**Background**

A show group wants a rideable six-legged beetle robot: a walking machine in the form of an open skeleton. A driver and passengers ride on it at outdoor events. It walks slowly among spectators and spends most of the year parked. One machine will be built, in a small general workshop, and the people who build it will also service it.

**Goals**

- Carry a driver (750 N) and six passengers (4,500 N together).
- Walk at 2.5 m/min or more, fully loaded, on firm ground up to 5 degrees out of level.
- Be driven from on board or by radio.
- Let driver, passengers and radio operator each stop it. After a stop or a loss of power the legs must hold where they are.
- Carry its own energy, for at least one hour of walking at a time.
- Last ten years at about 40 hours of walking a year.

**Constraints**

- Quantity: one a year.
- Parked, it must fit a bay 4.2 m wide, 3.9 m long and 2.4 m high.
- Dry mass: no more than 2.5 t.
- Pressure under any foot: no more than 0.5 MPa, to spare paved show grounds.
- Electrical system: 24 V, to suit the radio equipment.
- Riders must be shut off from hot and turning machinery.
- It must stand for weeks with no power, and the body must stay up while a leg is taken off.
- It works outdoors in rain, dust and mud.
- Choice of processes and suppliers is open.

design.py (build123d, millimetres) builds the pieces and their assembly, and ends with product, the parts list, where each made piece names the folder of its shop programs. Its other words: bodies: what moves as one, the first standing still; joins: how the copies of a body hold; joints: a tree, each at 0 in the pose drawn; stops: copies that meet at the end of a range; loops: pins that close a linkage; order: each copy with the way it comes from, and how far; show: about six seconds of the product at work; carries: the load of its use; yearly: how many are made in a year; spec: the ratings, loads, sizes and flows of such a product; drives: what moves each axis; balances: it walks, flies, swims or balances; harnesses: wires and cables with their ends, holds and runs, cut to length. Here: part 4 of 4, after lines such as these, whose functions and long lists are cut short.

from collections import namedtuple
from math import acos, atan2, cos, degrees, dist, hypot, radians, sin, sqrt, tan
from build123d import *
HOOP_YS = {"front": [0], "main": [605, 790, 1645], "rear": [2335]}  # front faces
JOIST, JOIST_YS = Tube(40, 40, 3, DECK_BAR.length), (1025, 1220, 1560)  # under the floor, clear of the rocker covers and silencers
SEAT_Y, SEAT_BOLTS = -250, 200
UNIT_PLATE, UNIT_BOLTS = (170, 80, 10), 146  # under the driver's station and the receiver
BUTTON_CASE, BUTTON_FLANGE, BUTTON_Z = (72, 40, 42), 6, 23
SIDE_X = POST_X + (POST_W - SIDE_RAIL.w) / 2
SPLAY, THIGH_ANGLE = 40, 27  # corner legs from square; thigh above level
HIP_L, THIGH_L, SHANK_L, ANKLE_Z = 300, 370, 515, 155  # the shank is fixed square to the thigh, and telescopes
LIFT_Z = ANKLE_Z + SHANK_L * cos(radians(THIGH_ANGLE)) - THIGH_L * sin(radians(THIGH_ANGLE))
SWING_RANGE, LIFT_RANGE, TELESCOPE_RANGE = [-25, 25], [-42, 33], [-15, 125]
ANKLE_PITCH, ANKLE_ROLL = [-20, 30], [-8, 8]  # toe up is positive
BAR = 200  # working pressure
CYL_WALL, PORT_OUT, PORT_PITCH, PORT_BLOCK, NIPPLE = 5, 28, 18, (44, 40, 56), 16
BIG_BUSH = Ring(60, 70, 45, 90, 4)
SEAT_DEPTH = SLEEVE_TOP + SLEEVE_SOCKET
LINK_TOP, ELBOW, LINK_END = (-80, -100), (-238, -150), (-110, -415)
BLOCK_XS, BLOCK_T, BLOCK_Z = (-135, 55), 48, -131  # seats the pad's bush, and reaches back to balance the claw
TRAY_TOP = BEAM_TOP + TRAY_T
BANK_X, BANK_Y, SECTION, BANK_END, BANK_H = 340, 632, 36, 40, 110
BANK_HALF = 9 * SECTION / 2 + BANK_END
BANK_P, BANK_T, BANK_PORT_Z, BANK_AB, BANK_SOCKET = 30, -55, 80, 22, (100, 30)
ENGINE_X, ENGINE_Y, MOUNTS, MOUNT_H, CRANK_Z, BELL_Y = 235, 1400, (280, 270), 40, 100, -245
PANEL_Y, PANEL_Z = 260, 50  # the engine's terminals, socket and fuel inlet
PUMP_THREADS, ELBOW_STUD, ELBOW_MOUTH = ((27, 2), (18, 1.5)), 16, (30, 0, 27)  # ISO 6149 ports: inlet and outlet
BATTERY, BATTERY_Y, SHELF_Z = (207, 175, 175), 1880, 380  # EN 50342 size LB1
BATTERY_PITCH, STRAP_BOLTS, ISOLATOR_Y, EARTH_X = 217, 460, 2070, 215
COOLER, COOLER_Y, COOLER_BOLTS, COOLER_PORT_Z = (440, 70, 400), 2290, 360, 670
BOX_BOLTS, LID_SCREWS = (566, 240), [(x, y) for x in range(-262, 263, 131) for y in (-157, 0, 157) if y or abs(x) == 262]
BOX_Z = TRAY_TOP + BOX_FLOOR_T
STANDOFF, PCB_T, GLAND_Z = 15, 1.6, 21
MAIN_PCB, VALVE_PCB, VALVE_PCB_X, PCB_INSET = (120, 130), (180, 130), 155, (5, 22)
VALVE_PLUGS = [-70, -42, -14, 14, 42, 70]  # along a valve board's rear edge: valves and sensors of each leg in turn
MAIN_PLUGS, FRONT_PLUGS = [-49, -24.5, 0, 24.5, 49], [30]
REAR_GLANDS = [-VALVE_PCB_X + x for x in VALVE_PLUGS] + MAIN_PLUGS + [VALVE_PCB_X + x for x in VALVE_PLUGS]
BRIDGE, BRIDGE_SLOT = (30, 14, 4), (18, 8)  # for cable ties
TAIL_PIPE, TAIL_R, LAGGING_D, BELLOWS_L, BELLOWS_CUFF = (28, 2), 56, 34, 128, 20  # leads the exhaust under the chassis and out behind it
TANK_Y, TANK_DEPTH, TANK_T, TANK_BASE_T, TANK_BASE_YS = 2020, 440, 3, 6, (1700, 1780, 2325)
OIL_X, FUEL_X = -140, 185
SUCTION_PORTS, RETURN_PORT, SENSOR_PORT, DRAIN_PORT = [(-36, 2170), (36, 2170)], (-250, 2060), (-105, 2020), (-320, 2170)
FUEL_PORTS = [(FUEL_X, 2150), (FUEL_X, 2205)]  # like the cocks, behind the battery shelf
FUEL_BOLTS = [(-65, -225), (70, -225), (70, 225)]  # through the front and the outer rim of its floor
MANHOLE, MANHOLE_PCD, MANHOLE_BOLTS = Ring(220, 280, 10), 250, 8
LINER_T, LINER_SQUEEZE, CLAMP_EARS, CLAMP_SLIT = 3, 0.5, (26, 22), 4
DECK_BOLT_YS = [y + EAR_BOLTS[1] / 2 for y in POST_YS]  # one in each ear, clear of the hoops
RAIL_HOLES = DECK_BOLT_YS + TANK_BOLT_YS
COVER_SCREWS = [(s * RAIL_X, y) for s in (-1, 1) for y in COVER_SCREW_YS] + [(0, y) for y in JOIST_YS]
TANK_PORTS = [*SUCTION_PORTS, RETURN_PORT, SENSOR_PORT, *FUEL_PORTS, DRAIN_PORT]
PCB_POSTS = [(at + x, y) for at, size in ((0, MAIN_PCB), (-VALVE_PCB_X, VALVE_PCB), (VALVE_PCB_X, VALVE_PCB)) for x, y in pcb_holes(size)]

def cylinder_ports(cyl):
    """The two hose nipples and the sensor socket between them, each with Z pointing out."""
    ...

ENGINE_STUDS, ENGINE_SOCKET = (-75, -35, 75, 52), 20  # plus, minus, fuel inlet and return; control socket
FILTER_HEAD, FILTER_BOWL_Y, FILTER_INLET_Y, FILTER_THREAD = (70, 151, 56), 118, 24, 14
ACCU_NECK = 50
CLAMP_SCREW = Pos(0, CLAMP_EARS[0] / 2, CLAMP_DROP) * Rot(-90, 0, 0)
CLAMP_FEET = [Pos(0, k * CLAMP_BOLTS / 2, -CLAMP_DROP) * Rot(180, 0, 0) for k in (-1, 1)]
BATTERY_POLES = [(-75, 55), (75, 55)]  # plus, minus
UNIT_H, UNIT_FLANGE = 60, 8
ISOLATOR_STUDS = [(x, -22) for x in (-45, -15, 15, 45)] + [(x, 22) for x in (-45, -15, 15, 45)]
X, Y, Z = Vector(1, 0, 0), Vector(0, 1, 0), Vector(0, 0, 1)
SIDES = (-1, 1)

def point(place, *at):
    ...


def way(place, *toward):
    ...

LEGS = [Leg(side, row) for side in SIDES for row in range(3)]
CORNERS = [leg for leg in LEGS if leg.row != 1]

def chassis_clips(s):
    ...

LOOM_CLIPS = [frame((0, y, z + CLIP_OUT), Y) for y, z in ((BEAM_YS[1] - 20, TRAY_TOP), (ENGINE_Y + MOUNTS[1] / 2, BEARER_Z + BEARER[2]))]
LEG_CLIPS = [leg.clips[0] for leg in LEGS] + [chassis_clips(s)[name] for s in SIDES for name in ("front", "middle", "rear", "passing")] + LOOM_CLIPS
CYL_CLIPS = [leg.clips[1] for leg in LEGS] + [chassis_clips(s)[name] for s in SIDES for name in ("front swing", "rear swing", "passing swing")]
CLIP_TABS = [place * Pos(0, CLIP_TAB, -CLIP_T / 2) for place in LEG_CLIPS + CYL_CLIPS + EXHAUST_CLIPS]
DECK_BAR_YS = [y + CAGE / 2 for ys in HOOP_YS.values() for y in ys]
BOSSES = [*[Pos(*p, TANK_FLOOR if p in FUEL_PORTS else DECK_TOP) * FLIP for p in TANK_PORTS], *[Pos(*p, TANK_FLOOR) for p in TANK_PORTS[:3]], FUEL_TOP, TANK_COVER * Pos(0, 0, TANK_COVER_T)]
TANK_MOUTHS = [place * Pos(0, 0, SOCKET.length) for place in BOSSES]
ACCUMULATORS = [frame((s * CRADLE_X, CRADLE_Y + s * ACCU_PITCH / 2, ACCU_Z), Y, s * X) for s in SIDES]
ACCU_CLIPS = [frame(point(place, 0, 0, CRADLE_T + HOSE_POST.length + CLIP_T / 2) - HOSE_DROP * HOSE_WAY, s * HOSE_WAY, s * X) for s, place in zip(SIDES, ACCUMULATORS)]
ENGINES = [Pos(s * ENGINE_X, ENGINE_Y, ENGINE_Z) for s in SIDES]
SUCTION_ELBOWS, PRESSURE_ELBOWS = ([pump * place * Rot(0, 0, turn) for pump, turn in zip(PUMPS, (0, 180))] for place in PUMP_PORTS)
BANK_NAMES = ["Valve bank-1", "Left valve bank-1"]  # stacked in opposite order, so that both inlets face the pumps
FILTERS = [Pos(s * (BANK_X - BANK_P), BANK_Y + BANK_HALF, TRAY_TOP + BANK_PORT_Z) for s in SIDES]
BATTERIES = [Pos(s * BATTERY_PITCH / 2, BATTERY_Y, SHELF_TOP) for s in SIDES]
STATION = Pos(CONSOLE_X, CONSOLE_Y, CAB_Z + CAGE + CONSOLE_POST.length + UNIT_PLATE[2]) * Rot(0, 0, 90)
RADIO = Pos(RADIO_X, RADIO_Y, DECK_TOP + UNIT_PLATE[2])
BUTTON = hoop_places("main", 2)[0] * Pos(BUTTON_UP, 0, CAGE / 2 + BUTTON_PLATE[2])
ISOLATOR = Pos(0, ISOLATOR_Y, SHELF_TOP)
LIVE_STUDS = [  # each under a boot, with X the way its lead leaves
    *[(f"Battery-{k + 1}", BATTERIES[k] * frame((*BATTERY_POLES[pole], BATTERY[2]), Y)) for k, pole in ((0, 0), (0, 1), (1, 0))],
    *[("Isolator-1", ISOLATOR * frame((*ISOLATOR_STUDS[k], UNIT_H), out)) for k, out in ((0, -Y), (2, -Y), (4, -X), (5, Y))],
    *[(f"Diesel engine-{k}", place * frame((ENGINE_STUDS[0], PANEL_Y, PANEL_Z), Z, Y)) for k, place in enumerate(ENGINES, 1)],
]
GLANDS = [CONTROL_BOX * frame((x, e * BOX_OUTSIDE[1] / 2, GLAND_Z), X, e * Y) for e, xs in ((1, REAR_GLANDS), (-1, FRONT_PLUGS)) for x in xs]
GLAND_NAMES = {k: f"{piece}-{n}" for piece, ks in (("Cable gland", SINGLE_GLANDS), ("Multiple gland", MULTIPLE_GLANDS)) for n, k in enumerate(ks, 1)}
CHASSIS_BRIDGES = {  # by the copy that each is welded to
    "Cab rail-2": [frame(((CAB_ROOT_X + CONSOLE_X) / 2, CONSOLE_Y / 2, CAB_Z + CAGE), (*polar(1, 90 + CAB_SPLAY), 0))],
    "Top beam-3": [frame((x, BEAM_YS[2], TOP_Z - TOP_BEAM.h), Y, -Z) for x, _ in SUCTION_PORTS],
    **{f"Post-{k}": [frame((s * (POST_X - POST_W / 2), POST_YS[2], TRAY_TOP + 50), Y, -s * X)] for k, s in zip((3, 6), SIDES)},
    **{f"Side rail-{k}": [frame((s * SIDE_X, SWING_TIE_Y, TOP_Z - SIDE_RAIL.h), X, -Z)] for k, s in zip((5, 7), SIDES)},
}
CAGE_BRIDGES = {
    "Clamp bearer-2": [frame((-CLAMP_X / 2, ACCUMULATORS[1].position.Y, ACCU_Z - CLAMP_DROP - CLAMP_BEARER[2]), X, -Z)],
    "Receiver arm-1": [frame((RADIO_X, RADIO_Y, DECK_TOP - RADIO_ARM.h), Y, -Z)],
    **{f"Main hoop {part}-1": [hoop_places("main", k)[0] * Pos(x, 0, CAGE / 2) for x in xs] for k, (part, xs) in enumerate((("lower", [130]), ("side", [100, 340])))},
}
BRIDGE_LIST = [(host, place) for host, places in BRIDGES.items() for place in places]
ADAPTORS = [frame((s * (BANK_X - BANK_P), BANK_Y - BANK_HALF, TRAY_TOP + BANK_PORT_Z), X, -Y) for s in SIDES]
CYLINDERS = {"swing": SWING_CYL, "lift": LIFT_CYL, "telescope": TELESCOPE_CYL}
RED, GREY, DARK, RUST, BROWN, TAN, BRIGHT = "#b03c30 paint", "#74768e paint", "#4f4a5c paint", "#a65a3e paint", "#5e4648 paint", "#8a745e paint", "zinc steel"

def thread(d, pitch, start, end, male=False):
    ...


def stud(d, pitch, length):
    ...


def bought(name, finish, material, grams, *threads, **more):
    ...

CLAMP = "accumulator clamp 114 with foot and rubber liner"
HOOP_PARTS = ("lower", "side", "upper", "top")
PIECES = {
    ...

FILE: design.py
    "Accumulator": bought("bladder accumulator 2.5 l, 330 bar", "#6c6e88 paint", "steel", 10000, thread(42, 2, (0, 0, 0), (0, 0, ACCU_NECK), True)),
    "Accumulator nut": bought("lock nut M42 x 2", BRIGHT, "steel", 190, thread(42, 2, (0, 0, 0), (0, 0, 14))),
    "Accumulator clamp": bought(CLAMP, BRIGHT, "steel", 480, thread(8, 1.25, point(CLAMP_SCREW, 0, 0, -(CLAMP_EARS[0] + CLAMP_SLIT) / 2), point(CLAMP_SCREW, 0, 0, -CLAMP_EARS[0])),
                                *[thread(8, 1.25, foot.position, point(foot, 0, 0, -12)) for foot in CLAMP_FEET]),
    "Clamp liner": bought(CLAMP, "black rubber", "rubber NBR", 40),
    "Tank cock": bought("ball valve DN19 with hose tail, ISO 9974 M27 x 2", BRIGHT, "steel", 190, stud(27, 2, 16)),
    "Return valve": bought("non-return valve DN19, 0.5 bar, with hose tail, ISO 9974 M27 x 2", BRIGHT, "steel", 220, stud(27, 2, 16)),
    "Return diffuser": bought("tank diffuser 75 l/min M27 x 2", BRIGHT, "steel", 300, stud(27, 2, 16)),
    "Suction strainer": bought("suction strainer 125 um, 45 l/min, M27 x 2", "stainless steel", "stainless steel", 250, stud(27, 2, 16)),
    "Drain plug": bought("magnetic drain plug M27 x 2", BRIGHT, "steel", 130, stud(27, 2, 16)),
    "Oil sensor": bought("oil level and temperature sensor M27 x 2, stem 230", "stainless steel", "stainless steel", 200, stud(27, 2, 18)),
    "Fuel strainer": bought("fuel cock with strainer and two outlets M27 x 2", "brass", "brass", 220, stud(27, 2, 16)),
    "Fuel return": bought("non-return fitting with two inlets M27 x 2", "brass", "brass", 190, stud(27, 2, 16)),
    "Filler breather": bought("filler breather M27 x 2", "blackened steel", "steel", 120, stud(27, 2, 14)),
    "Oil cooler": bought("oil cooler 0.35 kW/K with return filter and fan 24 V 96 W", "black paint", "aluminium", 13000,
                         *[thread(8, 1.25, (s * COOLER_BOLTS / 2, 0, 0), (s * COOLER_BOLTS / 2, 0, -16)) for s in SIDES]),
    "Battery": bought("lead-acid starter battery 12 V 45 Ah, M8 studs", "black plastic", "PP", 12000),
    "Isolator": bought("two-pole battery isolator 24 V 250 A with fuses 125 A and 16 A and earth bar", "black plastic", "PA6-GF30", 900),
    "Terminal boot": bought("insulating boot for M8 stud terminal", "black rubber", "rubber NBR", 8),
    "Driver station": bought("control station 24 V with dead-man joystick, key switch, two-channel stop button, warning lamp and buzzer", "dark grey paint", "aluminium", 1000),
    "Radio receiver": bought("radio remote control receiver 24 V with two stop contacts and a socket for a stop button in series", "dark grey paint", "aluminium", 800),
    "Stop button": bought("two-channel emergency stop button 24 V in a slim case, M12 socket", "#c0281e plastic", "PA6-GF30", 150),
    "Seat": bought("low-back machine seat with lap belt", "#8d8a9c plastic", "steel", 6000, *[thread(12, 1.75, (0, k * SEAT_BOLTS / 2, 0), (0, k * SEAT_BOLTS / 2, 24)) for k in SIDES]),
    "Cable gland": bought("cable gland M16 x 1.5", "black plastic", "PA6", 8, stud(16, 1.5, 8)),
    "Multiple gland": bought("cable gland M16 x 1.5 with multiple seal insert", "black plastic", "PA6", 8, stud(16, 1.5, 8)),
    "Lid spacer": bought("spacer sleeve 5.2 x 8 x 4", "brass", "brass", 1),
    "Standoff": bought("hexagon spacer M3 x 15, male and female", "brass", "brass", 3, stud(3, 0.5, 4.5), thread(3, 0.5, (0, 0, STANDOFF), (0, 0, STANDOFF - 8))),
}


# ================================================================ joins and order of assembly
# Every screw, nut and sleeve goes on with medium thread locker. The scissor pins are packed with grease.
# Hips, thighs and feet are bored and honed after their last weld, and then get their bushes and bearings.
JOINS = []


def copies(piece, *numbers):
    return [f"{piece}-{k}" for k in numbers]


def every(piece, count):
    return copies(piece, *range(1, count + 1))


def listed(names):
    return [names] if isinstance(names, str) else list(names)


def put(names, side=None, travel=80):
    return {"put": listed(names), **({"from": list(side), "travel": travel} if side is not None else {})}


def led(names, *moves):
    """Brings copies in by several straight moves, listed from their place outward."""
    return {"put": listed(names), "path": [list(move) for move in moves]}


def joined(how, name, others, side, travel=80):
    """The step that brings a copy, which is then joined to the others."""
    JOINS.extend([name, other, how] for other in listed(others))
    return put(name, side, travel)


def weld(name, others, side, travel=80):  # MAG welds
    return joined("weld", name, others, side, travel)


def group(name, *steps):
    return {"group": name, "steps": list(steps)}


def ears(leg):
    """The upper and the lower ear."""
    piece, k = ("Middle ear", leg.k // 3) if leg.row == 1 else ("Corner ear", CORNERS.index(leg))
    return copies(piece, 2 * k + 1, 2 * k + 2)


def bridge_steps(*hosts):
    return [weld(f"Tie bridge-{k}", host, way(place, 0, 0, 1)) for k, (host, place) in enumerate(BRIDGE_LIST, 1) if host in hosts]


def bracket_steps(leg):
    """The swing cylinder's bracket is welded and reamed on the bench."""
    pad, lugs, out, head = leg.one("Anchor pad"), leg.all("Anchor lug", 2), way(leg.anchor, 0, -1, 0), way(leg.pins[0], 0, 0, -1)
    JOINS.append([pad, ("Low beam-1", "Anchor beam-1", "Low beam-2")[leg.row], "weld"])
    stop = weld(leg.all("Pin stop", 6)[0], lugs[way(leg.anchor, 0, 0, 1).dot(head) < 0], head)
    return [group(f"{leg.name} anchor", put(pad), *[weld(name, pad, out) for name in lugs], stop), led(f"@{leg.name} anchor", way(leg.anchor, 60, -40, 0))]


def chassis_steps():
    steps = [put("Post-1")]
    for k in (1, 2):
        steps += [weld(f"Side rail-{k}", f"Post-{k}", Y), weld(f"Side rail-{k + 4}", f"Post-{k}", Y), weld(f"Post-{k + 1}", copies("Side rail", k, k + 4), Y)]
    for k, beam in enumerate(("Low beam-1", "Middle beam-1", "Low beam-2"), 1):
        steps += [weld(beam, f"Post-{k}", X), weld(f"Top beam-{k}", f"Post-{k}", X), weld(f"Post-{k + 3}", [beam, f"Top beam-{k}"], X)]
    steps += [weld(f"Side rail-{k + level}", copies("Post", k + 1, k + 2), X, 120) for k in (3, 4) for level in (0, 4)]
    steps += [weld("Anchor beam-1", copies("Side rail", 1, 3), X, 1200)]
    for k, s in enumerate(SIDES):
        steps += [weld(f"Anchor cap-{k + 1}", "Anchor beam-1", s * X), *[weld(f"Side brace-{2 * k + n}", copies("Post", 3 * k + n, 3 * k + n + 1), s * X) for n in (1, 2)]]
    steps += [weld(name, ["Low beam-1", "Top beam-1"], -Y) for name in every("Mullion", 2)]
    steps += [group("tie", put("Tie bar-1"), weld("Tie sleeve-1", "Tie bar-1", X, 500), *[weld(f"Tie collar-{k}", "Tie bar-1", s * X, 150) for k, s in enumerate(SIDES, 1)]), put("@tie", -Y)]
    JOINS.extend(["Tie bar-1", mullion, "weld"] for mullion in every("Mullion", 2))
    for leg in LEGS:
        steps += [weld(ear, leg.one("Post"), side) for ear, side in zip(ears(leg), (Z, -Z))]
    for k, s in enumerate(SIDES):
        hosts = [f"Side rail-{5 + 2 * k}", "Top beam-2", f"Side rail-{6 + 2 * k}", "Top beam-2"]
        steps += [weld(f"Clip post-{len(LEGS) + 4 * k + i + 1}", host, -Z) for i, host in enumerate(hosts)]
        hosts = [(f"Mullion-{k + 1}", -s * X), (f"Post-{3 * k + 3}", -s * X), ("Top beam-2", -Z)]
        steps += [weld(f"Clip post-{len(LEG_CLIPS + LEGS) + 3 * k + i + 1}", *host) for i, host in enumerate(hosts)]
    return steps + [
        weld("Tray-1", ["Low beam-1", "Anchor beam-1", "Middle beam-1"], Y, 1800),
        *[weld(name, copies("Side rail", 2, 4), X, 1200) for name in every("Engine bearer", 2)],
        *[weld(f"Clip post-{len(LEG_CLIPS) - i}", host, Z) for i, host in enumerate(("Engine bearer-2", "Tray-1"))],
        weld("Battery shelf-1", "Low beam-2", Y), *[weld(post, "Battery shelf-1", Z) for post in every("Battery post", 2)], weld("Battery frame-1", every("Battery post", 2), Z, 200),
        *[weld(f"Clip post-{len(LEG_CLIPS + CYL_CLIPS) + k}", "Battery shelf-1", -Z) for k in (1, 2)], *[weld(post, "Engine bearer-1", -Z) for post in every("Hanger post", 2)],
        *[step for leg in LEGS for step in bracket_steps(leg)],
        weld("Cab back-1", "Low beam-1", -Z, 120),
        *[weld(name, ["Low beam-1", "Cab back-1"], -Z) for name in every("Cab rail", 2)],
        weld("Cab spine-1", "Cab back-1", -Y), *[weld(sleeve, "Cab spine-1", Z) for sleeve in every("Crush sleeve", 2)],
        weld("Cab bar-1", ["Cab spine-1", *every("Cab rail", 2)], -Y), weld("Foot plate-1", ["Cab spine-1", "Cab bar-1"], -Z),
        *[weld(f"Cab upright-{k}", ["Cab bar-1", f"Cab rail-{k}"], Z) for k in (1, 2)],
        weld("Cab bar-2", every("Cab upright", 2), Z),
        weld("Console post-1", "Cab rail-2", Z),
        weld("Unit plate-1", "Console post-1", Z),
        *bridge_steps(*CHASSIS_BRIDGES),
    ]


def stand_steps(k):
    post = f"Stand-{k}"
    return [group(f"stand {k}", put(post), weld(f"Stand plate-{k}", post, Z), weld(f"Stand ski-{2 * k - 1}", post, -X), weld(f"Stand ski-{2 * k}", post, X)),
            put(f"@stand {k}", -Z), put(copies("Stand bolt", *range(4 * k - 3, 4 * k + 1)), -Z, 40)]


def accumulator_steps(k, s):
    """The clamps are bolted down before the nut is run up, so that the neck bears no weight."""
    shell, clamps = f"Accumulator-{k}", (2 * k - 1, 2 * k)
    JOINS.extend([liner, shell, "clamp"] for liner in copies("Clamp liner", *clamps))
    return [group(f"accumulator {k}", put(shell), *[put([f"Accumulator clamp-{n}", f"Clamp liner-{n}"], e * X, 220) for n, e in zip(clamps, SIDES)], put(copies("Clamp screw", *clamps), s * Y, 40)),
            led(f"@accumulator {k}", -s * 55 * X, 200 * Z), put(copies("Clamp bolt", *range(4 * k - 3, 4 * k + 1)), -Z, 40), put(f"Accumulator nut-{k}", s * X, 50),
            put(f"Single hose clip-{k}", s * X, 20), put(f"Clip screw-{len(CLIP_TABS) + k}", s * X, 20)]


def cage_steps():
    bars = every("Deck bar", len(DECK_BAR_YS)) + every("Floor joist", len(JOIST_YS))
    steps = [put("Deck rail-1"), *[weld(bar, "Deck rail-1", X) for bar in bars], weld("Deck rail-2", bars, X)]
    steps += [weld(f"Crush sleeve-{k + 3}", f"Deck rail-{k % 2 + 1}", Z) for k in range(2 * len(RAIL_HOLES))]
    steps += [weld(name, every("Deck bar", 2), Z) for name in every("Cradle", 2)] + [weld(name, every("Cradle", 2), -Z) for name in every("Clamp bearer", 2)]
    steps += [weld(f"Hose post-{k}", f"Cradle-{k}", s * X) for k, s in enumerate(SIDES, 1)]
    steps += [weld("Receiver arm-1", "Deck bar-2", Z), weld("Unit plate-2", "Receiver arm-1", Z)]
    for hoop, ys in HOOP_YS.items():
        lower, side, upper, top = (f"{hoop.title()} hoop {part}" for part in HOOP_PARTS)
        for n in range(len(ys)):
            for k, s in enumerate(SIDES, 1):
                chain = [f"Deck rail-{k}", *(f"{piece}-{2 * n + k}" for piece in (lower, side, upper))]
                steps += [weld(bar, last, s * X + Z) for last, bar in zip(chain, chain[1:])]
            steps.append(weld(f"{top}-{n + 1}", copies(upper, 2 * n + 1, 2 * n + 2), Z))
    steps += [weld("Button plate-1", "Main hoop upper-1", Y), *bridge_steps(*CAGE_BRIDGES)]
    steps += [weld("Front barrier-1", [bar for part in HOOP_PARTS[:3] for bar in copies(f"Main hoop {part}", 1, 2)], -Y), weld("Barrier rail-1", "Front barrier-1", -Y)]
    steps += [step for k, s in enumerate(SIDES, 1) for step in accumulator_steps(k, s)]
    return [group("cage", *steps), put("@cage", Z, 200), put(every("Deck bolt", 2 * len(DECK_BOLT_YS)), Z)]


def tank_steps():
    *floor_bosses, fuel_filler, oil_filler = every("Tank boss", len(BOSSES))
    fuel_bosses = [floor_bosses[TANK_PORTS.index(p)] for p in FUEL_PORTS]

    def hood(name, mouth, floor):
        shell, ends = f"{name} tank shell-1", every(f"{name} tank end", 2)
        JOINS.extend([wall, floor, "weld"] for wall in (shell, *ends))
        return [group(f"{name} hood", put(shell), weld(ends[0], shell, -X), weld(ends[1], shell, X), weld(mouth, shell, Z)), put(f"@{name} hood", Z, 250)]

    steps = [put("Tank base-1"), *[weld(boss, "Tank base-1", way(place, 0, 0, 1)) for boss, place in zip(floor_bosses, BOSSES) if boss not in fuel_bosses],
             weld("Tank baffle-1", "Tank base-1", Z), *hood("Oil", "Tank ring-1", "Tank base-1"),
             group("fuel tank", put("Fuel tank floor-1"), *[weld(boss, "Fuel tank floor-1", -Z) for boss in fuel_bosses], *hood("Fuel", fuel_filler, "Fuel tank floor-1")),
             put("@fuel tank", Z, 320), put(every("Fuel tank bolt", len(FUEL_BOLTS)), Z)]
    steps += [led(name, 25 * Z, (OIL_X + side - x, TANK_Y - y, 0), 320 * Z) for name, (x, y), side in (
        ("Suction strainer-2", SUCTION_PORTS[1], 60), ("Suction strainer-1", SUCTION_PORTS[0], 60), ("Return diffuser-1", RETURN_PORT, -70))]
    steps += [put([*every("Tank cock", 2), "Return valve-1", "Fuel strainer-1", "Fuel return-1", "Drain plug-1"], -Z), put("Oil sensor-1", -Z, 250), put("Tank gasket-1", Z),
              group("tank cover", put("Tank cover-1"), weld(oil_filler, "Tank cover-1", Z)), put("@tank cover", Z), put([*every("Tank cover bolt", MANHOLE_BOLTS), *every("Filler breather", 2)], Z)]
    return [group("tanks", *steps), put("@tanks", Z, 100), put(every("Tank bolt", 4), Z), put(every("Tank nut", 4), -Z),
            put("Oil cooler-1", -Z), put(every("Cooler bolt", 2), Z)]


def exhaust_steps(k):
    pipe, lagging, first = f"Tail pipe-{k}", f"Pipe lagging-{k}", len(LEG_CLIPS + CYL_CLIPS)
    JOINS.extend([[lagging, pipe, "tie"], [f"Exhaust bellows-{k}", pipe, "clamp"]])
    return [joined("clamp", f"Exhaust bellows-{k}", f"Silencer-{k}", -Y),
            group(f"exhaust {k}", put(pipe), {**put(lagging), "in_place": "wound"}), led(f"@exhaust {k}", -(BELLOWS_CUFF + 2) * Y, -520 * Z),
            put(copies("Cuff screw", 2 * k - 1, 2 * k), -X, 40),
            *[step for n in (k + 2, k) for step in (joined("clamp", f"Exhaust clip-{n}", lagging, Y, 1200), put(f"Clip screw-{first + n}", -Z, 20))]]


def power_steps():
    steps = [put(every("Engine mount", 8), Z)]
    for k in (1, 2):
        pack = [f"{piece}-{k}" for piece in ("Diesel engine", "Radiator", "Silencer", "Air cleaner")]
        steps += [group(f"engine {k}", put(pack), put(f"Pump-{k}", -Y), put(copies("Pump screw", 2 * k - 1, 2 * k), -Y, 40),
                        put(f"Suction elbow-{k}", -Z, 40), put(f"Pressure elbow-{k}", Z, 40)), put(f"@engine {k}", Z, 550),
                  group(f"bank {k}", put(BANK_NAMES[k - 1]), put(f"Pressure filter-{k}", Y, 40)), led(f"@bank {k}", 40 * Z, -160 * Y, 400 * Z), put(f"Port adaptor-{k}", -Y)]
    walls = ["Box front-1", "Box back-1"]
    box = [put("Box floor-1"), *[weld(wall, "Box floor-1", Z) for wall in walls], *[weld(wall, ["Box floor-1", *walls], Z, 130) for wall in every("Box side", 2)],
           weld("Box rim-1", walls + every("Box side", 2), Z), put([GLAND_NAMES[k] for k in range(len(REAR_GLANDS))], Y),
           put(GLAND_NAMES[len(REAR_GLANDS)], -Y), put(every("Standoff", len(PCB_POSTS)), Z, 130),
           put(["Main board-1", *every("Valve board", 2)], Z, 130), put(every("Board screw", len(PCB_POSTS)), Z, 130)]
    return steps + [led(copies("Engine bolt", 1, 3, 5, 7), 40 * Z, -60 * Y, 500 * Z), put(copies("Engine bolt", 2, 6), Z, 500), led(copies("Engine bolt", 4, 8), 40 * Z, 40 * X, 500 * Z),
                    *exhaust_steps(1), *exhaust_steps(2),
                    led(every("Bank bolt", 8), 160 * Z, -60 * Y, 300 * Z),
                    group("control box", *box), put("@control box", Z, 400), put(every("Box bolt", 4), Z),
                    put(every("Battery", 2), Z, 120), group("strap", put("Battery strap-1"), *bridge_steps("Battery strap-1"), joined("glue", "Battery pad-1", "Battery strap-1", -Z)),
                    put("@strap", Z), put(every("Battery bolt", 2), Z), put("Earth screw-1", Z),
                    put("Isolator-1", Z), put(every("Unit screw", 2), Z)]


def pinned(pin, clip, side, travel=80):
    return [put(pin, side, travel), joined("snap", clip, pin, -side, 10)]  # spread with pliers and let go into its groove


def cylinder(leg, axis, *moves):
    return led([leg.one(f"{axis} {part}") for part in ("cylinder", "piston rod", "stroke sensor")], *moves)


def anchor_steps(leg):
    return [cylinder(leg, "Swing", way(leg.anchor, 60, -60, 0)), *pinned(leg.all("Cylinder pin", 5)[0], leg.all("Circlip", 6)[0], way(leg.pins[0], 0, 0, -1))]


def clip_steps(on_chassis):
    moving = [place for leg in LEGS for place in leg.clips]
    return [put(name, way(place, 0, 0, 1), 20) for k, place in enumerate(LEG_CLIPS + CYL_CLIPS) if (place not in moving) == on_chassis
            for name in (CLIP_NAMES[k], f"Clip screw-{k + 1}")]


def leg_steps(leg):
    one, all_, name, near = leg.one, leg.all, leg.name, leg.near
    out, along, up, left = way(leg.hip, 1, 0, 0), way(leg.thigh, 1, 0, 0), way(leg.thigh, 0, 0, 1), way(leg.hip, 0, 1, 0)
    both, far, washers, stops = (left, -left), int(leg.hand > 0), all_("Stop washer", 2), all_("Pin stop", 6)
    column, ends, hip_sides, levers, cheeks = one("Column"), all_("Column end", 2), all_("Hip side", 2), all_("Swing lever", 2), all_("Thigh cheek", 2)
    flange, sides, webs, knee_head = one("Thigh flange"), all_("Thigh side", 2), all_("Thigh web", 2), one("Knee head")
    tube, sleeve, ram, foot_sides = one("Shank tube"), one("Sleeve"), one("Ram"), all_("Foot side", 2)
    pins, clips, links = [*all_("Cylinder pin", 5), one("Base pin")], all_("Circlip", 6), all_("Lower link", 2)
    nipples, trunnion_bolts = all_("Grease nipple", 5), all_("Trunnion bolt", 6)
    heel_stop, toe_stop = all_("Ankle stop", 2)

    def link_pin(k):
        return pinned(all_("Link pin", 3)[k], all_("Link circlip", 3)[k], near)

    def pin_stop(k, piece):
        return weld(stops[k], all_(piece, 2)[1 - far], near)

    def bearing(ring, ball, seat, side):
        JOINS.append([ring, seat, "press"])
        return put([ring, ball], side)

    def trunnion(k, side):
        return [put(all_("Trunnion", 2)[k], side), put([*trunnion_bolts[3 * k:3 * k + 3], nipples[k]], side)]

    hip = group(
        f"{name} hip", put(hip_sides[0]), weld(all_("Base boss", 2)[0], hip_sides[0], -left), *[weld(one(web), hip_sides[0], -left) for web in ("Hip floor", "Hip back")],
        group(f"{name} hip side", put(hip_sides[1]), weld(all_("Base boss", 2)[1], hip_sides[1], left)), put(f"@{name} hip side", -left), weld(one("Lift boss"), hip_sides, left, 130),
        weld(column, hip_sides, -out), weld(ends[0], column, Z), weld(ends[1], column, -Z),
        *[weld(lever, [column, hip_sides[1 - far]], near) for lever in levers], weld(stops[1], levers[1 - far], Z), pin_stop(5, "Hip side"),
        weld(one("Hip bracket"), hip_sides[1 - far], near), weld(one("Clip post"), hip_sides[far], -near),
        *[joined("press", bush, one("Lift boss"), side) for bush, side in zip(all_("Hip bush", 2), both)],
        *map(bearing, all_("Hip bearing", 2), all_("Hip bearing ball", 2), ends, (Z, -Z)))
    JOINS.extend([one(web), hip_sides[1], "weld"] for web in ("Hip floor", "Hip back"))
    thigh = group(
        f"{name} thigh", put(flange), *[weld(cheek, flange, -along) for cheek in cheeks], weld(one("Pin guard"), cheeks[1 - far], near),
        *[weld(side, flange, along) for side in sides], *[weld(web, [flange, *sides], side) for web, side in zip(webs, (up, -up))],
        weld(tube, [*sides, *webs], along), weld(knee_head, tube, up),
        *[weld(lug, [knee_head, tube, webs[0]], up) for lug in all_("Lift lug", 2)], *[weld(lug, [tube, knee_head], along) for lug in all_("Knee lug", 2)],
        pin_stop(2, "Lift lug"), pin_stop(3, "Knee lug"), weld(one("Knee hood"), all_("Knee lug", 2), along), *[weld(lug, tube, -along) for lug in all_("Link lug", 2)],
        weld(f"Clip post-{len(LEG_CLIPS) + leg.k + 1}", sides[far], -near), put(nipples[3], -along))
    foot = group(
        f"{name} foot", put(foot_sides[0]), *[weld(bar, foot_sides[0], -left) for bar in (toe_stop, one("Claw"))],
        weld(foot_sides[1], [toe_stop, one("Claw")], -left), weld(one("Foot block"), foot_sides, -Z), weld(heel_stop, [one("Foot block"), *foot_sides], Z),
        *[weld(part, side, toward) for piece in ("Ankle boss", "Skid heel") for part, side, toward in zip(all_(piece, 2), foot_sides, both)],
        *[weld(skid, [side, heel], toward) for skid, side, heel, toward in zip(all_("Skid", 2), foot_sides, all_("Skid heel", 2), both)],
        *[weld(toe, skid, out) for toe, skid in zip(all_("Skid toe", 2), all_("Skid", 2))], joined("press", one("Pad bush"), one("Foot block"), -Z),
        joined("press", one("Pad O-ring"), one("Pad bush"), -Z), joined("press", one("Pad seal"), one("Foot block"), Z, 200), put(one("Pad nipple"), -out),
        put(one("Foot pad"), -Z), put(washers[1], Z, 200), put(one("Pad bolt"), Z, 200), joined("glue", one("Sole"), one("Foot pad"), -Z))
    slide = group(
        f"{name} ram", put(ram), weld(one("Ram lug"), ram, -along), *[weld(lug, ram, along) for lug in all_("Ram ear", 2)], pin_stop(4, "Ram ear"),
        bearing(one("Ankle bearing"), one("Ankle bearing ball"), ram, left), joined("snap", one("Ankle circlip"), ram, left, 40),
        group(f"{name} gland", put(sleeve), joined("press", one("Guide bush"), sleeve, up, 130), joined("press", one("Wiper ring"), sleeve, -up)),
        put(f"@{name} gland", up, 320), put(one("Guide ring"), up), put(washers[0], up), put(one("Ram bolt"), up))
    return [
        hip, put(f"@{name} hip", out, 150), *trunnion(0, Z), put(one("Trunnion shim"), -Z), *trunnion(1, -Z), *pinned(pins[1], clips[1], Z),
        thigh, put(f"@{name} thigh", along, 150), put(one("Lift pin"), near, 180), led(one("Keeper disc"), 12 * along, 60 * near), put([*all_("Disc bolt", 2), nipples[2]], near),
        cylinder(leg, "Lift", 14 * up, 30 * Z, 60 * out + 90 * Z), *pinned(pins[5], clips[5], near, 120), *pinned(pins[2], clips[2], near),
        slide, put(f"@{name} ram", -up, 250), put(one("Upper link"), -along), *link_pin(0),
        group(f"{name} scissor", put(links[0]), weld(one("Link web"), links[0], -left), weld(links[1], one("Link web"), -left)),
        put(f"@{name} scissor", -along), *link_pin(1), *link_pin(2),
        cylinder(leg, "Telescope", 70 * along), *pinned(pins[3], clips[3], near), *pinned(pins[4], clips[4], near),
        *[put(spacer, side) for spacer, side in zip(all_("Ankle spacer", 2), both)],
        foot, put(f"@{name} foot", -Z, 130), put(one("Ankle pin"), near, 200), put(one("Keeper"), -out, 10), put([*all_("Keeper bolt", 2), nipples[4]], near),
    ]


CLIP_NAMES = every("Large hose clip", len(LEG_CLIPS)) + every("Small hose clip", len(CYL_CLIPS)) + every("Single hose clip", len(ACCU_CLIPS))
ORDER = [
    *chassis_steps(),
    *[step for k in (1, 2, 3, 4) for step in stand_steps(k)],
    *[step for leg in LEGS for step in anchor_steps(leg)],
    *clip_steps(True), *power_steps(),
    *[step for leg in LEGS for step in leg_steps(leg)],
    *clip_steps(False), *cage_steps(), *tank_steps(),
    put("Stop button-1", X, 200), put(every("Button screw", 2), Y, 40),
    put("Driver station-1", Z), put(copies("Unit screw", 3, 4), Z), put("Radio receiver-1", Z), put(copies("Unit screw", 5, 6), Z),
    put("Seat-1", Z), put(every("Seat bolt", 2), -Z),
    *[joined("press", f"Terminal boot-{k}", host, way(place, 0, 0, 1), 20) for k, (host, place) in enumerate(LIVE_STUDS, 1)],
    led("Engine cover-1", 460 * Z, 1900 * Y), put(every("Cover screw", len(COVER_SCREWS)), Z),
    *[led(names, 20 * Z, -450 * Y, 300 * Z) for names in ("Box gasket-1", every("Lid spacer", len(LID_SCREWS)), "Box lid-1", every("Lid screw", len(LID_SCREWS)))],
]


# ================================================================ bodies, joints and drives
def leg_bodies(leg):
    def of(**counts):
        return [copy for piece, count in counts.items() for copy in leg.all(piece.replace("_", " "), count)]

    def clip(k):
        return [CLIP_NAMES[k], f"Clip post-{k + 1}", f"Clip screw-{k + 1}"]

    pins = list(zip(of(Cylinder_pin=5, Base_pin=1), of(Circlip=6), of(Pin_stop=6)))
    link_pins = list(zip(of(Link_pin=3), of(Link_circlip=3)))
    nipples = of(Grease_nipple=5)
    bodies = {
        "hip": [*of(Column=1, Column_end=2, Hip_bearing=2, Hip_side=2, Hip_back=1, Hip_floor=1, Hip_bracket=1, Base_boss=2, Lift_boss=1, Swing_lever=2, Hip_bush=2),
                *pins[1], *pins[5], *clip(leg.k)],
        "thigh": [*of(Thigh_cheek=2, Pin_guard=1, Thigh_flange=1, Thigh_side=2, Thigh_web=2, Knee_head=1, Lift_lug=2, Knee_lug=2, Knee_hood=1, Lift_pin=1, Keeper_disc=1, Disc_bolt=2,
                      Shank_tube=1, Sleeve=1, Guide_bush=1, Wiper_ring=1, Link_lug=2), *nipples[2:4], *pins[2], *pins[3], *link_pins[0], *clip(len(LEG_CLIPS) + leg.k)],
        "ram": [*of(Ram=1, Guide_ring=1, Ram_bolt=1, Ram_lug=1, Ram_ear=2, Ankle_bearing=1, Ankle_circlip=1), of(Stop_washer=2)[0], *pins[4]],
        "upper link": of(Upper_link=1),
        "lower link": [*of(Lower_link=2, Link_web=1), *link_pins[1], *link_pins[2]],
        "foot": [*of(Foot_side=2, Ankle_boss=2, Skid=2, Skid_heel=2, Skid_toe=2, Claw=1, Ankle_stop=2, Foot_block=1, Pad_bush=1, Pad_seal=1, Pad_nipple=1,
                     Ankle_pin=1, Ankle_bearing_ball=1, Ankle_spacer=2, Keeper=1, Keeper_bolt=2), nipples[4], leg.one("Pad O-ring")],
        "pad": [*of(Foot_pad=1, Sole=1, Pad_bolt=1), of(Stop_washer=2)[1]],
    }
    for axis in CYLINDERS:
        bodies[f"{axis} barrel"] = [leg.one(f"{axis.title()} cylinder"), leg.one(f"{axis.title()} stroke sensor")]
        bodies[f"{axis} rod"] = [leg.one(f"{axis.title()} piston rod")]
    return {f"{leg.name} {body}": names for body, names in bodies.items()}


SPANS = {"swing": ("chassis", "hip"), "lift": ("hip", "thigh"), "telescope": ("thigh", "ram")}  # the links on the two sides of each driven axis
LEVERS = {"swing": (125, 140), "lift": (113, 160)}  # shortest and longest arm of each cylinder while its foot can stand flat
JOINT_SPEED, TELESCOPE_SPEED = 15, 100


def tidy(vector):
    return [round(v, 6) for v in vector]


def body_of(leg, link):
    return link if link == "chassis" else f"{leg.name} {link}"


def leg_joints(leg):
    def joint(name, on, moves, place, axis, kind="hinge", **more):
        return {"name": f"{leg.name} {name}", "type": kind, "on": body_of(leg, on), "moves": body_of(leg, moves), "at": tidy(place.position), "axis": tidy(axis), **more}

    pitch = way(leg.hip, 0, -1, 0)
    joints = [
        joint("swing", *SPANS["swing"], leg.hip * Pos(0, 0, LIFT_Z), -leg.side * Z, range=SWING_RANGE),
        joint("lift", *SPANS["lift"], leg.thigh, pitch, range=LIFT_RANGE),
        joint("telescope", *SPANS["telescope"], leg.shank * Pos(0, 0, -SEAT_DEPTH), way(leg.shank, 0, 0, -1), "slide", range=TELESCOPE_RANGE),
        joint("ankle", "ram", "foot", leg.foot, pitch, "ball", range={"turn": ANKLE_PITCH, "tilt": ANKLE_ROLL, "lean": ANKLE_ROLL}, holds_by="load", after={f"{leg.name} lift": 15}),
        joint("pad turn", "foot", "pad", leg.foot * Pos(0, 0, BLOCK_Z + BIG_BUSH.length / 2), Z, holds_by="load"),
        joint("scissor top", "thigh", "upper link", leg.across(leg.shank, LINK_TOP), pitch),
        joint("scissor elbow", "upper link", "lower link", leg.across(leg.shank, ELBOW), pitch),
    ]
    for axis, (inner, _) in SPANS.items():
        place = leg.barrel[axis]
        joints += [joint(f"{axis} cylinder eye", inner, f"{axis} barrel", place, way(place, 0, 0, 1)),
                   joint(f"{axis} stroke", f"{axis} barrel", f"{axis} rod", place * Pos(CYLINDERS[axis].length, 0, 0), way(place, 1, 0, 0), "slide")]
    return joints


def leg_loops(leg):
    closing = [(f"{axis} rod", outer, leg.rod[axis]) for axis, (_, outer) in SPANS.items()] + [("lower link", "ram", leg.across(leg.shank, LINK_END))]
    return [{"between": [body_of(leg, a), body_of(leg, b)], "at": tidy(place.position), "axis": tidy(way(place, 0, 0, 1))} for a, b, place in closing]


def leg_stops(leg):
    heel, toe = leg.all("Ankle stop", 2)
    return [{"joint": f"{leg.name} {joint}", "at": value, "between": [a, b]} for joint, value, a, b in (
        ("telescope", TELESCOPE_RANGE[0], leg.one("Ram"), leg.one("Sleeve")), ("telescope", TELESCOPE_RANGE[1], leg.one("Guide ring"), leg.one("Guide bush")),
        ("ankle.turn", ANKLE_PITCH[0], heel, leg.one("Ram lug")), ("ankle.turn", ANKLE_PITCH[1], toe, leg.all("Ram ear", 2)[0]))]

def drive(leg, axis):
    """Lift and telescope carry the body on the full piston; the swing works both ways, so its rod side counts, and port relief valves hold its piston side to the same force."""
    cyl = CYLINDERS[axis]
    push = BAR / 10 * radians(45) * cyl.bore**2
    working = push * (1 - (cyl.rod / cyl.bore) ** 2) if axis == "swing" else push
    if axis in LEVERS:
        rating = {"rated": round(working * LEVERS[axis][0] / 1000), "peak": round(working * LEVERS[axis][1] / 1000), "speed": JOINT_SPEED}
    else:  # a fifth goes into the friction of the guides
        rating = {"rated": round(0.8 * push, -2), "peak": round(push, -2), "speed": TELESCOPE_SPEED}
    # brake: the cylinder's load-holding valves trap the oil
    return {"joint": f"{leg.name} {axis}", "by": [leg.one(f"{axis.title()} cylinder"), leg.one(f"{axis.title()} piston rod")], **rating, "brake": True}


STEP, STEP_LIFT = 240, 18  # the step that the rigid knee allows with the feet planted; degrees that a leg is raised to return
TRACKS = [(780, 465), (865, 0), (780, -465)]  # middle of the straight track of a front, middle and rear foot: outboard and ahead of its swing axis


def on_track(ahead, raised=0):
    """The pose that puts a leg's foot so many steps ahead of the middle of its track, with the sole level."""
    def pose(leg):
        out, forward = TRACKS[leg.row][0], TRACKS[leg.row][1] + ahead * STEP
        reach, drop = hypot(out, forward) - HIP_L, LIFT_Z - ANKLE_Z
        shank = sqrt(reach**2 + drop**2 - THIGH_L**2)
        lift = degrees(atan2(shank, THIGH_L) - atan2(drop, reach)) - THIGH_ANGLE + raised
        return degrees(atan2(forward, out)) + (leg.row - 1) * SPLAY, lift, shank - SHANK_L, max(-lift, ANKLE_PITCH[0] + 2)
    return pose


def stride(seconds, *tripods):
    """Each tripod takes a pose on its tracks, or plain values for swing, lift, telescope and ankle."""
    poses = {leg.name: pose(leg) if callable(pose) else pose for leg, pose in zip(LEGS, tripods * 3)}
    return {"move": {f"{name} {axis}": round(value, 2) for name, pose in poses.items() for axis, value in zip((*SPANS, "ankle.turn"), pose)}, "seconds": seconds}


STRETCHED = (0, 32, 120, -18)
HALF_CYCLE = [(on_track(1 / 2 - k / 3), on_track(k / 3 - 1 / 2, STEP_LIFT * (k < 3))) for k in (1, 2, 3)]  # the standing and the returning tripod
SHOW = [
    stride(2.4, STRETCHED, STRETCHED), stride(2.4, on_track(1 / 2), on_track(-1 / 2)),
    *[stride(1.5, *poses) for poses in HALF_CYCLE], *[stride(1.5, *poses[::-1]) for poses in HALF_CYCLE],
]


# ================================================================ hoses and wiring
# Oil, each side: tank (50 l) > strainer > cock > pump (200 bar, 27 l/min) > filter > valve bank with accumulator > 18 hoses > 9 cylinders;
#   bank > cooler > non-return valve > diffuser > round the baffle. Nothing can shut the way back to the tank.
#   Port relief valves of the swing sections: 137 bar toward each cylinder's piston side, 210 bar toward its rod side.
# Fuel: tank > strainer > each engine > back to the tank.
# Rails:
#   battery 24 V: two 12 V batteries in series > one pole of the isolator, 125 A fuse > starters and alternators (16 mm2); its other pole, 16 A fuse > main board J1 (2.5 mm2).
#     The boards are thus never left on the alternators without the batteries; each has a suppressor diode as well.
#   +24V, 15 A: fuse F1 > cooler fan (4 A, fuse F3), key switch, stop relays
#   KEY 24 V, 3 A: fuse F2 and the key switch > 5 V converters, receiver, stop loops
#   STOP_A2, STOP_B2 24 V, 0.5 A each: KEY through both stop buttons > two stop relays and the controller of one engine
#   COILS 24 V, 4 A each side: two force-guided relays in series (K1 and K2, K3 and K4) > fuses F4, F5 > J7, J8 > valve boards > spool coils and dump valves (0.4 A each)
#   +5V, 0.5 A on each board: processors, line drivers, inclinometer, joystick, cylinder sensors
# Each cylinder: two coils on two switches of its leg's processor (valve cable), and its stroke sensor on an analogue input (leg harness).
# Its load-holding valves are the brake: they shut when the spool centres. The pressure in each telescope cylinder tells the load on its foot.
# Sensors and joystick give 0.5 to 4.5 V into pull-downs, so a broken core reads out of range and stops the gait, as does letting go of the dead-man trigger.
# The driver's stop button, the receiver's contacts and the passengers' button lie in series, in two channels: each drops all four relays and stops both engines.
# Each engine: the main board switches its run, crank and glow relays, and sets its governor by pulse width: idle, and 3600 rpm while the dead-man is held.
#   Its controller gives 24 V signals for speed, good oil pressure and good coolant temperature, and shuts it down if one is lost; the station's lamp and buzzer then warn.
# Every hose at working pressure lies in a burst sleeve from end to end.
WORK_HOSE, MAIN_HOSE, ACCU_HOSE = ("black hydraulic hose DN5", 10), ("black hydraulic hose DN10 EN 857 2SC", 16), ("black hydraulic hose DN6 EN 857 2SC", 13)
RETURN_HOSE, TANK_HOSE, FUEL_HOSE = ("black return hose DN16", 23), ("black suction and return hose DN19", 26), ("black fuel hose DN6", 10)
LEG_RUNS = {  # free lengths for a front, middle and rear leg
    "valve cable": (160, 285, 420), "sensors": (440, 575, 570), "swing sensor": (310, 500, 530), "beam": (None, None, 510), "swingbeam": (330, None, 910),
    "swingAvalve": (205, 255, 245), "swingBvalve": (220, 295, 230), "liftAvalve": (265, 315, 195), "liftBvalve": (305, 330, 205),
    "telescopeAvalve": (280, 275, 165), "telescopeBvalve": (320, 295, 175), "hip": (650, 505, 650),
    "swingA": (190, 335, 185), "swingB": (220, 310, 220), "swingS": (190, 290, 195),
    **{run: (length,) * 3 for run, length in dict(board=90, gland=80, thigh=515, liftA=375, liftB=375, liftS=340, telescopeA=425, telescopeB=445, telescopeS=405).items()},
}
SENSOR_PINS = (1, 4, 3, 2)  # IEC 61076-2 sensor sockets: supply, signal, earth, second signal
PLUG_TO_GLAND, SCREENED_TO_GLAND = 86, 84
HARNESSES = []


def end(copy, place, by="fitting", **more):
    return {"on": copy, "by": by, "at": list(place.position), "out": list(way(place, 0, 0, 1)), **more}


def port(place, at, out):
    return place * Location(Plane(at, z_dir=out))


def ring(copy, place, at, out, stud_way=Z):
    return end(copy, port(place, at, out), "ring M8", row=list(stud_way))


def clip_hold(place):
    k = next(k for k, other in enumerate(LEG_CLIPS + CYL_CLIPS + ACCU_CLIPS) if (other.position - place.position).length < 1)
    return {"by": CLIP_NAMES[k], "at": list(place.position), "along": list(way(place, 1, 0, 0))}


def tie_hold(host, d, n=0):
    k = [other for other, _ in BRIDGE_LIST].index(host) + n
    place = BRIDGE_LIST[k][1]
    return {"tie": f"Tie bridge-{k + 1}", "at": list(point(place, 0, 0, BRIDGE[1] + d / 2)), "along": list(way(place, 1, 0, 0))}


def gland_hold(k):
    return {"by": GLAND_NAMES[k], "at": list(point(GLANDS[k], 0, 0, 7)), "along": list(Y)}


def route(run):
    return [list(v) if isinstance(v, (tuple, Vector)) else v for v in run]


def sleeved(*run):
    """In a burst sleeve, after ISO 3457."""
    return {"via": route(run), "cover": "sleeve"}


def harness(name, ends, runs, holds=None, **conductors):
    runs = [route(run) if isinstance(run, list) else run for run in runs]
    HARNESSES.append({"name": name, "after": "Unit screw-6", "ends": ends, "holds": holds or {}, "runs": runs, **conductors})


def hose(name, size, start, finish, length, *via, **holds):
    run = ["a", length, *via, "b"]
    harness(name, {"a": start, "b": finish}, [sleeved(*run) if size in (MAIN_HOSE, ACCU_HOSE) else run], holds, cables=[{"kind": size[0], "d": size[1], "from": "a", "to": "b"}])


def lead(name, net, colour, start, finish, length, *via):
    harness(name, {"a": start, "b": finish}, [["a", length, *via, "b"]], wires=[[net, "a.1", "b.1", f"16 mm2 {colour}", 30]])


CORE_COLOURS = ["white", "brown", "green", "yellow", "grey", "pink", "blue", "red", "black", "violet", "orange", "turquoise"]


def cable(kind, start, finish, nets, first_pin=1, pins=range(1, 13)):
    """Nets are (name, amps), in the order of the board's pins; pins are those of the far plug."""
    return {"kind": kind, "from": start, "to": finish, "cores": [[net, str(first_pin + k), str(pins[k]), CORE_COLOURS[k], amps] for k, (net, amps) in enumerate(nets)]}


def board_end(board, ref):
    return {"board": board, "ref": f"J{ref}", "fitted_in_place": True, "keyed": "its gland lets it reach no other socket of its size"}


def leg_harnesses(leg):
    s, row, n = leg.side, leg.row, leg.k // 3 + 1
    channel = row if s < 0 else 2 - row
    valve_gland, sensor_gland = (REAR_GLANDS.index(s * VALVE_PCB_X + x) for x in VALVE_PLUGS[2 * channel:2 * channel + 2])
    gland_x, clips, cut = REAR_GLANDS[sensor_gland], chassis_clips(s), {run: lengths[row] for run, lengths in LEG_RUNS.items()}
    ends, cables = {"board": board_end(f"Valve board-{n}", 2 * channel + 2)}, []
    for k, (axis, cyl) in enumerate(CYLINDERS.items()):
        copy, y = leg.one(f"{axis.title()} cylinder"), BANK_Y + (3 * row + k - 4) * SECTION
        *nipples, socket = (leg.barrel[axis] * place for place in cylinder_ports(cyl))
        for line, nipple, x in zip("AB", nipples[::leg.hand], (BANK_AB, -BANK_AB)):
            ends[f"{axis}{line}"] = end(copy, nipple * Pos(0, 0, NIPPLE), fitted_in_place=True)
            ends[f"{axis}{line}valve"] = end(BANK_NAMES[n - 1], Pos(s * (BANK_X + x), y, TRAY_TOP + BANK_H + NIPPLE))
            cables.append({"kind": WORK_HOSE[0], "d": WORK_HOSE[1], "from": f"{axis}{line}valve", "to": f"{axis}{line}"})
        ends[f"{axis}S"] = end(copy, socket * Pos(0, 0, 8), "M8 4", keyed="by its length")
        nets = [("+5V", 0.02), (f"POS{channel + 1}{k + 1}", 0.001), ("GND", 0.02), *[(f"LOAD{channel + 1}", 0.001)] * (axis == "telescope")]
        cables.append(cable(f"{len(nets)}x0.25 robot cable", "board", f"{axis}S", nets, 3 * k + 1, SENSOR_PINS))
    holds = {"gland": gland_hold(sensor_gland), "fork": {"at": [gland_x, 470, BOX_Z + GLAND_Z + 10], "along": [0, 1, 0.4]},
             "chassis": clip_hold(clips[leg.name.split()[0]]), "hip": clip_hold(leg.clips[0]), "thigh": clip_hold(leg.clips[1]),
             "swing": tie_hold(f"Side rail-{6 + s}", WORK_HOSE[1]) if row == 1 else clip_hold(clips[f"{leg.name.split()[0]} swing"])}
    first = {"swing": "swing", "lift": "chassis", "telescope": "chassis"}
    runs = [["board", cut["board"], "gland", cut["gland"], "fork"],
            {"via": ["chassis", cut["hip"], list(point(leg.lever, -90, -170, leg.hand * 140)), "hip", cut["thigh"], "thigh"], "cover": "sleeve"}]
    if row == 2:
        holds.update(beam=clip_hold(clips["passing"]), swingbeam=clip_hold(clips["passing swing"]))
        first = {"swing": "swingbeam", "lift": "beam", "telescope": "beam"}
        past_exhaust = [["beam", cut["beam"], "chassis"], ["swingbeam", cut["swingbeam"], [s * 400, 1150, 650], [s * 440, 1450, 630], "swing"]]
        runs += [{"via": run, "cover": "sleeve"} for run in past_exhaust]  # fire sleeves
    if row == 0:
        holds.update(swingbeam={"at": [s * 385, 330, 690], "along": list(Y)})
        first.update(swing="swingbeam")
        runs.append({"via": ["swingbeam", cut["swingbeam"], "swing"], "cover": "sleeve"})
    runs += [["fork", cut["sensors"], first["lift"]], ["fork", cut["swing sensor"], first["swing"]]]
    for axis, last in (("swing", "swing"), ("lift", "hip"), ("telescope", "thigh")):
        runs += [sleeved(f"{axis}{line}valve", cut[f"{axis}{line}valve"], first[axis]) for line in "AB"]
        for line in "ABS":
            round_brace = [[s * (SIDE_X + 70), 610, 665]] * ((row, axis) == (1, "swing"))
            run = [last, cut[f"{axis}{line}"], *round_brace, f"{axis}{line}"]
            runs.append(run if line == "S" else sleeved(*run))
    harness(f"{leg.name} leg", ends, runs, holds, cables=cables)
    socket = port(Pos(), (s * (BANK_X - BANK_SOCKET[0]), BANK_Y + (row - 1) * 3 * SECTION, TRAY_TOP + BANK_SOCKET[1]), -s * X)
    coils = [(f"COIL{channel + 1}{k}", 0.4) for k in range(1, 7)] + [("COILS", 1.6), ("GND", 0.4)]
    harness(f"{leg.name} valves", {"board": board_end(f"Valve board-{n}", 2 * channel + 1), "bank": end(BANK_NAMES[n - 1], socket, "Deutsch 8", row=list(Y), keyed="key " + "ABC"[row])},
            [["board", PLUG_TO_GLAND, "gland", cut["valve cable"], "bank"]], {"gland": gland_hold(valve_gland)}, cables=[cable("8x0.5 cable", "board", "bank", coils)])


def supply_lines(s):
    k, n, side = int(s > 0), int(s > 0) + 1, "left" if s > 0 else "right"
    bank, engine = BANK_NAMES[k], f"Diesel engine-{n}"
    port_z, plus, minus, fuel, leak = TRAY_TOP + BANK_PORT_Z, *ENGINE_STUDS
    inlet, outlet = (end(f"{name} elbow-{n}", port(places[k], ELBOW_MOUTH, X)) for name, places in (("Suction", SUCTION_ELBOWS), ("Pressure", PRESSURE_ELBOWS)))
    hose(f"{side} suction", TANK_HOSE, end(f"Tank cock-{n}", TANK_MOUTHS[k] * Pos(0, 0, 30)), inlet,
         530, "tie", 780, (s * 32, 1450, 650), (s * 36, 1260, 540), tie=tie_hold("Top beam-3", TANK_HOSE[1], k))
    hose(f"{side} pressure", MAIN_HOSE, outlet, end(f"Pressure filter-{n}", port(FILTERS[k], (-s * FILTER_HEAD[0] / 2, FILTER_INLET_Y, 0), -s * X)),
         530, (s * 45, 985, 605))  # one wide loop, which takes up the engine's shake
    hose(f"{side} accumulator", ACCU_HOSE, end(f"Port adaptor-{n}", ADAPTORS[k] * Pos(0, 0, 22)),
         end(f"Accumulator-{n}", ACCUMULATORS[k] * Pos(0, 0, ACCU_NECK)), (450, 365)[k], (s * 330, (200, 270)[k], (630, 665)[k]), "clip", 177, clip=clip_hold(ACCU_CLIPS[k]))
    hose(f"{side} return", RETURN_HOSE, end(bank, port(Pos(), (s * (BANK_X - BANK_T), BANK_Y + BANK_HALF, port_z), Y)), end("Oil cooler-1", cooler_port(s * 195)),
         895, "tie", 685, (s * 440, 1900, 570), tie=tie_hold(f"Post-{3 * n}", RETURN_HOSE[1]))
    hose(f"{side} fuel", FUEL_HOSE, end("Fuel strainer-1", TANK_MOUTHS[4] * Pos(s * 8, 0, 30)), end(engine, port(ENGINES[k], (fuel, PANEL_Y + 16, PANEL_Z), Y)),
         (750, 655)[k], (s * ENGINE_X / 2 + 140, 1930, 700), (s * ENGINE_X + fuel, 1745, 610))
    hose(f"{side} fuel return", FUEL_HOSE, end("Fuel return-1", TANK_MOUTHS[5] * Pos(s * 8, 0, 30)), end(engine, port(ENGINES[k], (leak, PANEL_Y + 16, PANEL_Z), Y)),
         (810, 700)[k], (s * ENGINE_X / 2 + 125, 1970, 680), (s * ENGINE_X + leak, 1745, 610))
    for net, colour, x, stud_at in (("BAT", "red", plus, ISOLATOR_STUDS[2 * k]), ("GND", "black", minus, ISOLATOR_STUDS[2 * k + 1])):
        lead(f"{side} starter {colour}", net, colour, ring("Isolator-1", ISOLATOR, (*stud_at, UNIT_H), -Y), ring(engine, ENGINES[k], (x, PANEL_Y, PANEL_Z), Z, Y),
             (650, 575)[k], (stud_at[0], 2000, 520), (stud_at[0] + s * 60, 1900, 610), (s * ENGINE_X + x, 1730, 615))


def cooler_port(x):
    return port(Pos(), (x, COOLER_Y - COOLER[1] / 2, COOLER_PORT_Z), -Y)


def battery_leads():
    plus, minus = ((*pole, BATTERY[2]) for pole in BATTERY_POLES)
    lead("battery link", "MID", "black", ring("Battery-1", BATTERIES[0], minus, Y), ring("Battery-2", BATTERIES[1], plus, Y), 130)
    lead("battery plus", "BAT", "red", ring("Battery-1", BATTERIES[0], plus, Y), ring("Isolator-1", ISOLATOR, (*ISOLATOR_STUDS[4], UNIT_H), -X), 260)
    lead("battery minus", "GND", "black", ring("Battery-2", BATTERIES[1], minus, Y), ring("Isolator-1", ISOLATOR, (*ISOLATOR_STUDS[7], UNIT_H), X), 260)
    lead("chassis earth", "GND", "black", ring("Isolator-1", ISOLATOR, (*ISOLATOR_STUDS[3], UNIT_H + 3), X), ring("Battery shelf-1", ISOLATOR, (EARTH_X, 0, 0), -X), 175)


STATION_NETS = [("FEED", 1.5), ("KEY", 1.5), ("STOP_A1", 0.5), ("STOP_B1", 0.5), ("+5V", 0.02), ("GND", 0.02), ("JOY_X", 0.001), ("JOY_Y", 0.001), ("START", 0.002), ("ENABLE", 0.001),
                ("LAMP", 0.02), ("BUZZER", 0.02)]
RADIO_NETS = [("KEY", 0.1), ("GND", 0.1), ("STOP_A1", 0.5), ("STOP_A2", 0.5), ("STOP_B1", 0.5), ("STOP_B2", 0.5), ("BUS_A", 0.03), ("BUS_B", 0.03)]
BUTTON_NETS = [("RADIO_A", 0.5), ("STOP_A2", 0.5), ("RADIO_B", 0.5), ("STOP_B2", 0.5)]
BUS_NETS = [("COILS", 4), ("KEY", 0.2), ("BUS_A", 0.03), ("GND", 2.1), ("GND", 2.1), ("BUS_B", 0.03)]
FAN_NETS, OIL_NETS = [("FAN_FEED", 4), ("FAN", 4)], [("OIL_TEMP", 0.001), ("OIL_LEVEL", 0.001), ("GND", 0.002)]


def engine_nets(n):
    return [(("STOP_A2", "STOP_B2")[n - 1], 0.4), (f"RUN{n}", 0.1), (f"CRANK{n}", 0.1), (f"GLOW{n}", 0.1), (f"THROTTLE{n}", 0.02),
            (f"SPEED{n}", 0.002), (f"OIL_PRESSURE{n}", 0.002), (f"COOLANT{n}", 0.002), (f"SIGNAL_EARTH{n}", 0.006)]


def control_harnesses():
    main, glands = "Main board-1", [gland_hold(REAR_GLANDS.index(x)) for x in MAIN_PLUGS]
    ends = {f"J{ref}": board_end(main, ref) for ref in (1, 2, 3, 5)}
    ends.update({f"engine{k + 1}": end(f"Diesel engine-{k + 1}", port(place, (ENGINE_SOCKET, PANEL_Y, PANEL_Z), Y), "M12 12", keyed="by its length") for k, place in enumerate(ENGINES)},
                plus=ring("Isolator-1", ISOLATOR, (*ISOLATOR_STUDS[5], UNIT_H), Y), minus=ring("Isolator-1", ISOLATOR, (*ISOLATOR_STUDS[6], UNIT_H), Y),
                fan=end("Oil cooler-1", cooler_port(60), "Deutsch 2"), oil=end("Oil sensor-1", TANK_MOUTHS[3] * Pos(0, 0, 30), "M12 4"))
    holds = {"g2": glands[0], "g1": glands[1], "g3": glands[2], "g5": glands[4], "tray": clip_hold(LOOM_CLIPS[0]), "beam": clip_hold(LOOM_CLIPS[1]),
             "strap": tie_hold("Battery strap-1", 12)}
    over_tray = 465  # too short to sag onto the edges of the hand hole
    runs = [[f"J{ref}", inside, f"g{ref}", over_tray, "tray"] for ref, inside in ((1, 95), (2, SCREENED_TO_GLAND), (3, PLUG_TO_GLAND), (5, SCREENED_TO_GLAND))] + [
        {"via": ["tray", 705, "beam"], "cover": "conduit 21"}, {"via": ["beam", 385, "strap"], "cover": "braid"},
        ["beam", 435, (-60, 1720, 505), (-150, 1765, 510), "engine1"], ["beam", 470, (60, 1720, 505), (180, 1765, 510), "engine2"],
        ["strap", 360, (-15, 2130, 510), "plus"], ["strap", 360, (15, 2130, 510), "minus"], ["strap", 380, "fan"], ["strap", 320, "oil"]]
    harness("engine bay", ends, runs, holds, wires=[["BAT", "plus.1", "J1.1", "2.5 mm2 red", 13], ["GND", "minus.1", "J1.2", "2.5 mm2 black", 13]],
            cables=[cable("9x0.25 screened cable", "J2", "engine1", engine_nets(1)), cable("9x0.25 screened cable", "J5", "engine2", engine_nets(2)),
                    cable("2x0.75 cable", "J3", "fan", FAN_NETS), cable("3x0.25 cable", "J3", "oil", OIL_NETS, 4, (2, 4, 3))])
    harness("driver station", {"board": board_end(main, 6), "station": end("Driver station-1", port(STATION, (UNIT_BOLTS / 2 - 13, 0, 35), X), "M12 12")},
            [["board", PLUG_TO_GLAND, "gland", 495, "rail", 240, "station"]],
            {"gland": gland_hold(len(GLANDS) - 1), "rail": tie_hold("Cab rail-2", 7)},
            cables=[cable("12x0.25 cable", "board", "station", STATION_NETS)])
    to_button, to_board = (port(RADIO, (s * 30, -UNIT_PLATE[1] / 2, 22), -Y) for s in SIDES)
    harness("receiver", {"board": board_end(main, 4), "radio": end("Radio receiver-1", to_board, "M12 8")},
            [["board", SCREENED_TO_GLAND, "gland", 420, (25, 490, 660), "bearer", 460, (-280, 370, 805), (-355, 325, 860), "radio"]], {"gland": glands[3], "bearer": tie_hold("Clamp bearer-2", 7)},
            cables=[cable("8x0.25 screened cable", "board", "radio", RADIO_NETS)])
    harness("stop button", {"radio": end("Radio receiver-1", to_button, "M12 4"), "button": end("Stop button-1", port(BUTTON, (-BUTTON_CASE[0] / 2, 0, BUTTON_Z), -X), "M12 4")},
            [["radio", 215, (-415, 350, 885), "arm", 490, (-465, 640, 838), (-590, 680, 838), (-615, 675, 880), "root", 285, "knee", 250, "side", 175, "button"]],
            {"arm": tie_hold("Receiver arm-1", 5), "root": tie_hold("Main hoop lower-1", 5), "knee": tie_hold("Main hoop side-1", 5), "side": tie_hold("Main hoop side-1", 5, 1)},
            cables=[cable("4x0.25 cable", "radio", "button", BUTTON_NETS)])
    for n, s in enumerate(SIDES, 1):
        harness(f"board link {n}", {"main": {"board": main, "ref": f"J{6 + n}", "keyed": "label"}, "valves": {"board": f"Valve board-{n}", "ref": "J7", "keyed": "label"}},
                [{"via": ["main", (155, 225)[n - 1], "valves"], "cover": "twisted"}],
                wires=[[f"{net}{n}>{net}" if k == 1 else net, f"main.{k}", f"valves.{k}", f"AWG20 {CORE_COLOURS[k]}", amps] for k, (net, amps) in enumerate(BUS_NETS, 1)])


for leg in LEGS:
    leg_harnesses(leg)
for s in SIDES:
    supply_lines(s)
hose("cooler to tank", TANK_HOSE, end("Oil cooler-1", cooler_port(-130)), end("Return valve-1", TANK_MOUTHS[2] * Pos(0, 0, 30)), 335)
battery_leads()
control_harnesses()

product = {
    "name": "Rideable six-legged beetle robot, bare skeleton",
    "yearly": 1,
    "pieces": PIECES,
    "bodies": {"chassis": ["Post-1"], **{body: names for leg in LEGS for body, names in leg_bodies(leg).items()}},
    "joins": JOINS,
    "joints": [joint for leg in LEGS for joint in leg_joints(leg)],
    "loops": [loop for leg in LEGS for loop in leg_loops(leg)],
    "stops": [stop for leg in LEGS for stop in leg_stops(leg)],
    "drives": [drive(leg, axis) for leg in LEGS for axis in SPANS],
    "balances": True,
    "carries": [{"on": ["Seat-1"], "newtons": 750}, {"on": ["Engine cover-1"], "newtons": 4500}],  # the driver, and six passengers on the floor
    "order": ORDER,
    "harnesses": HARNESSES,
    "show": SHOW,
    "spec": {"grams": 2000000, "volts": 24},
}
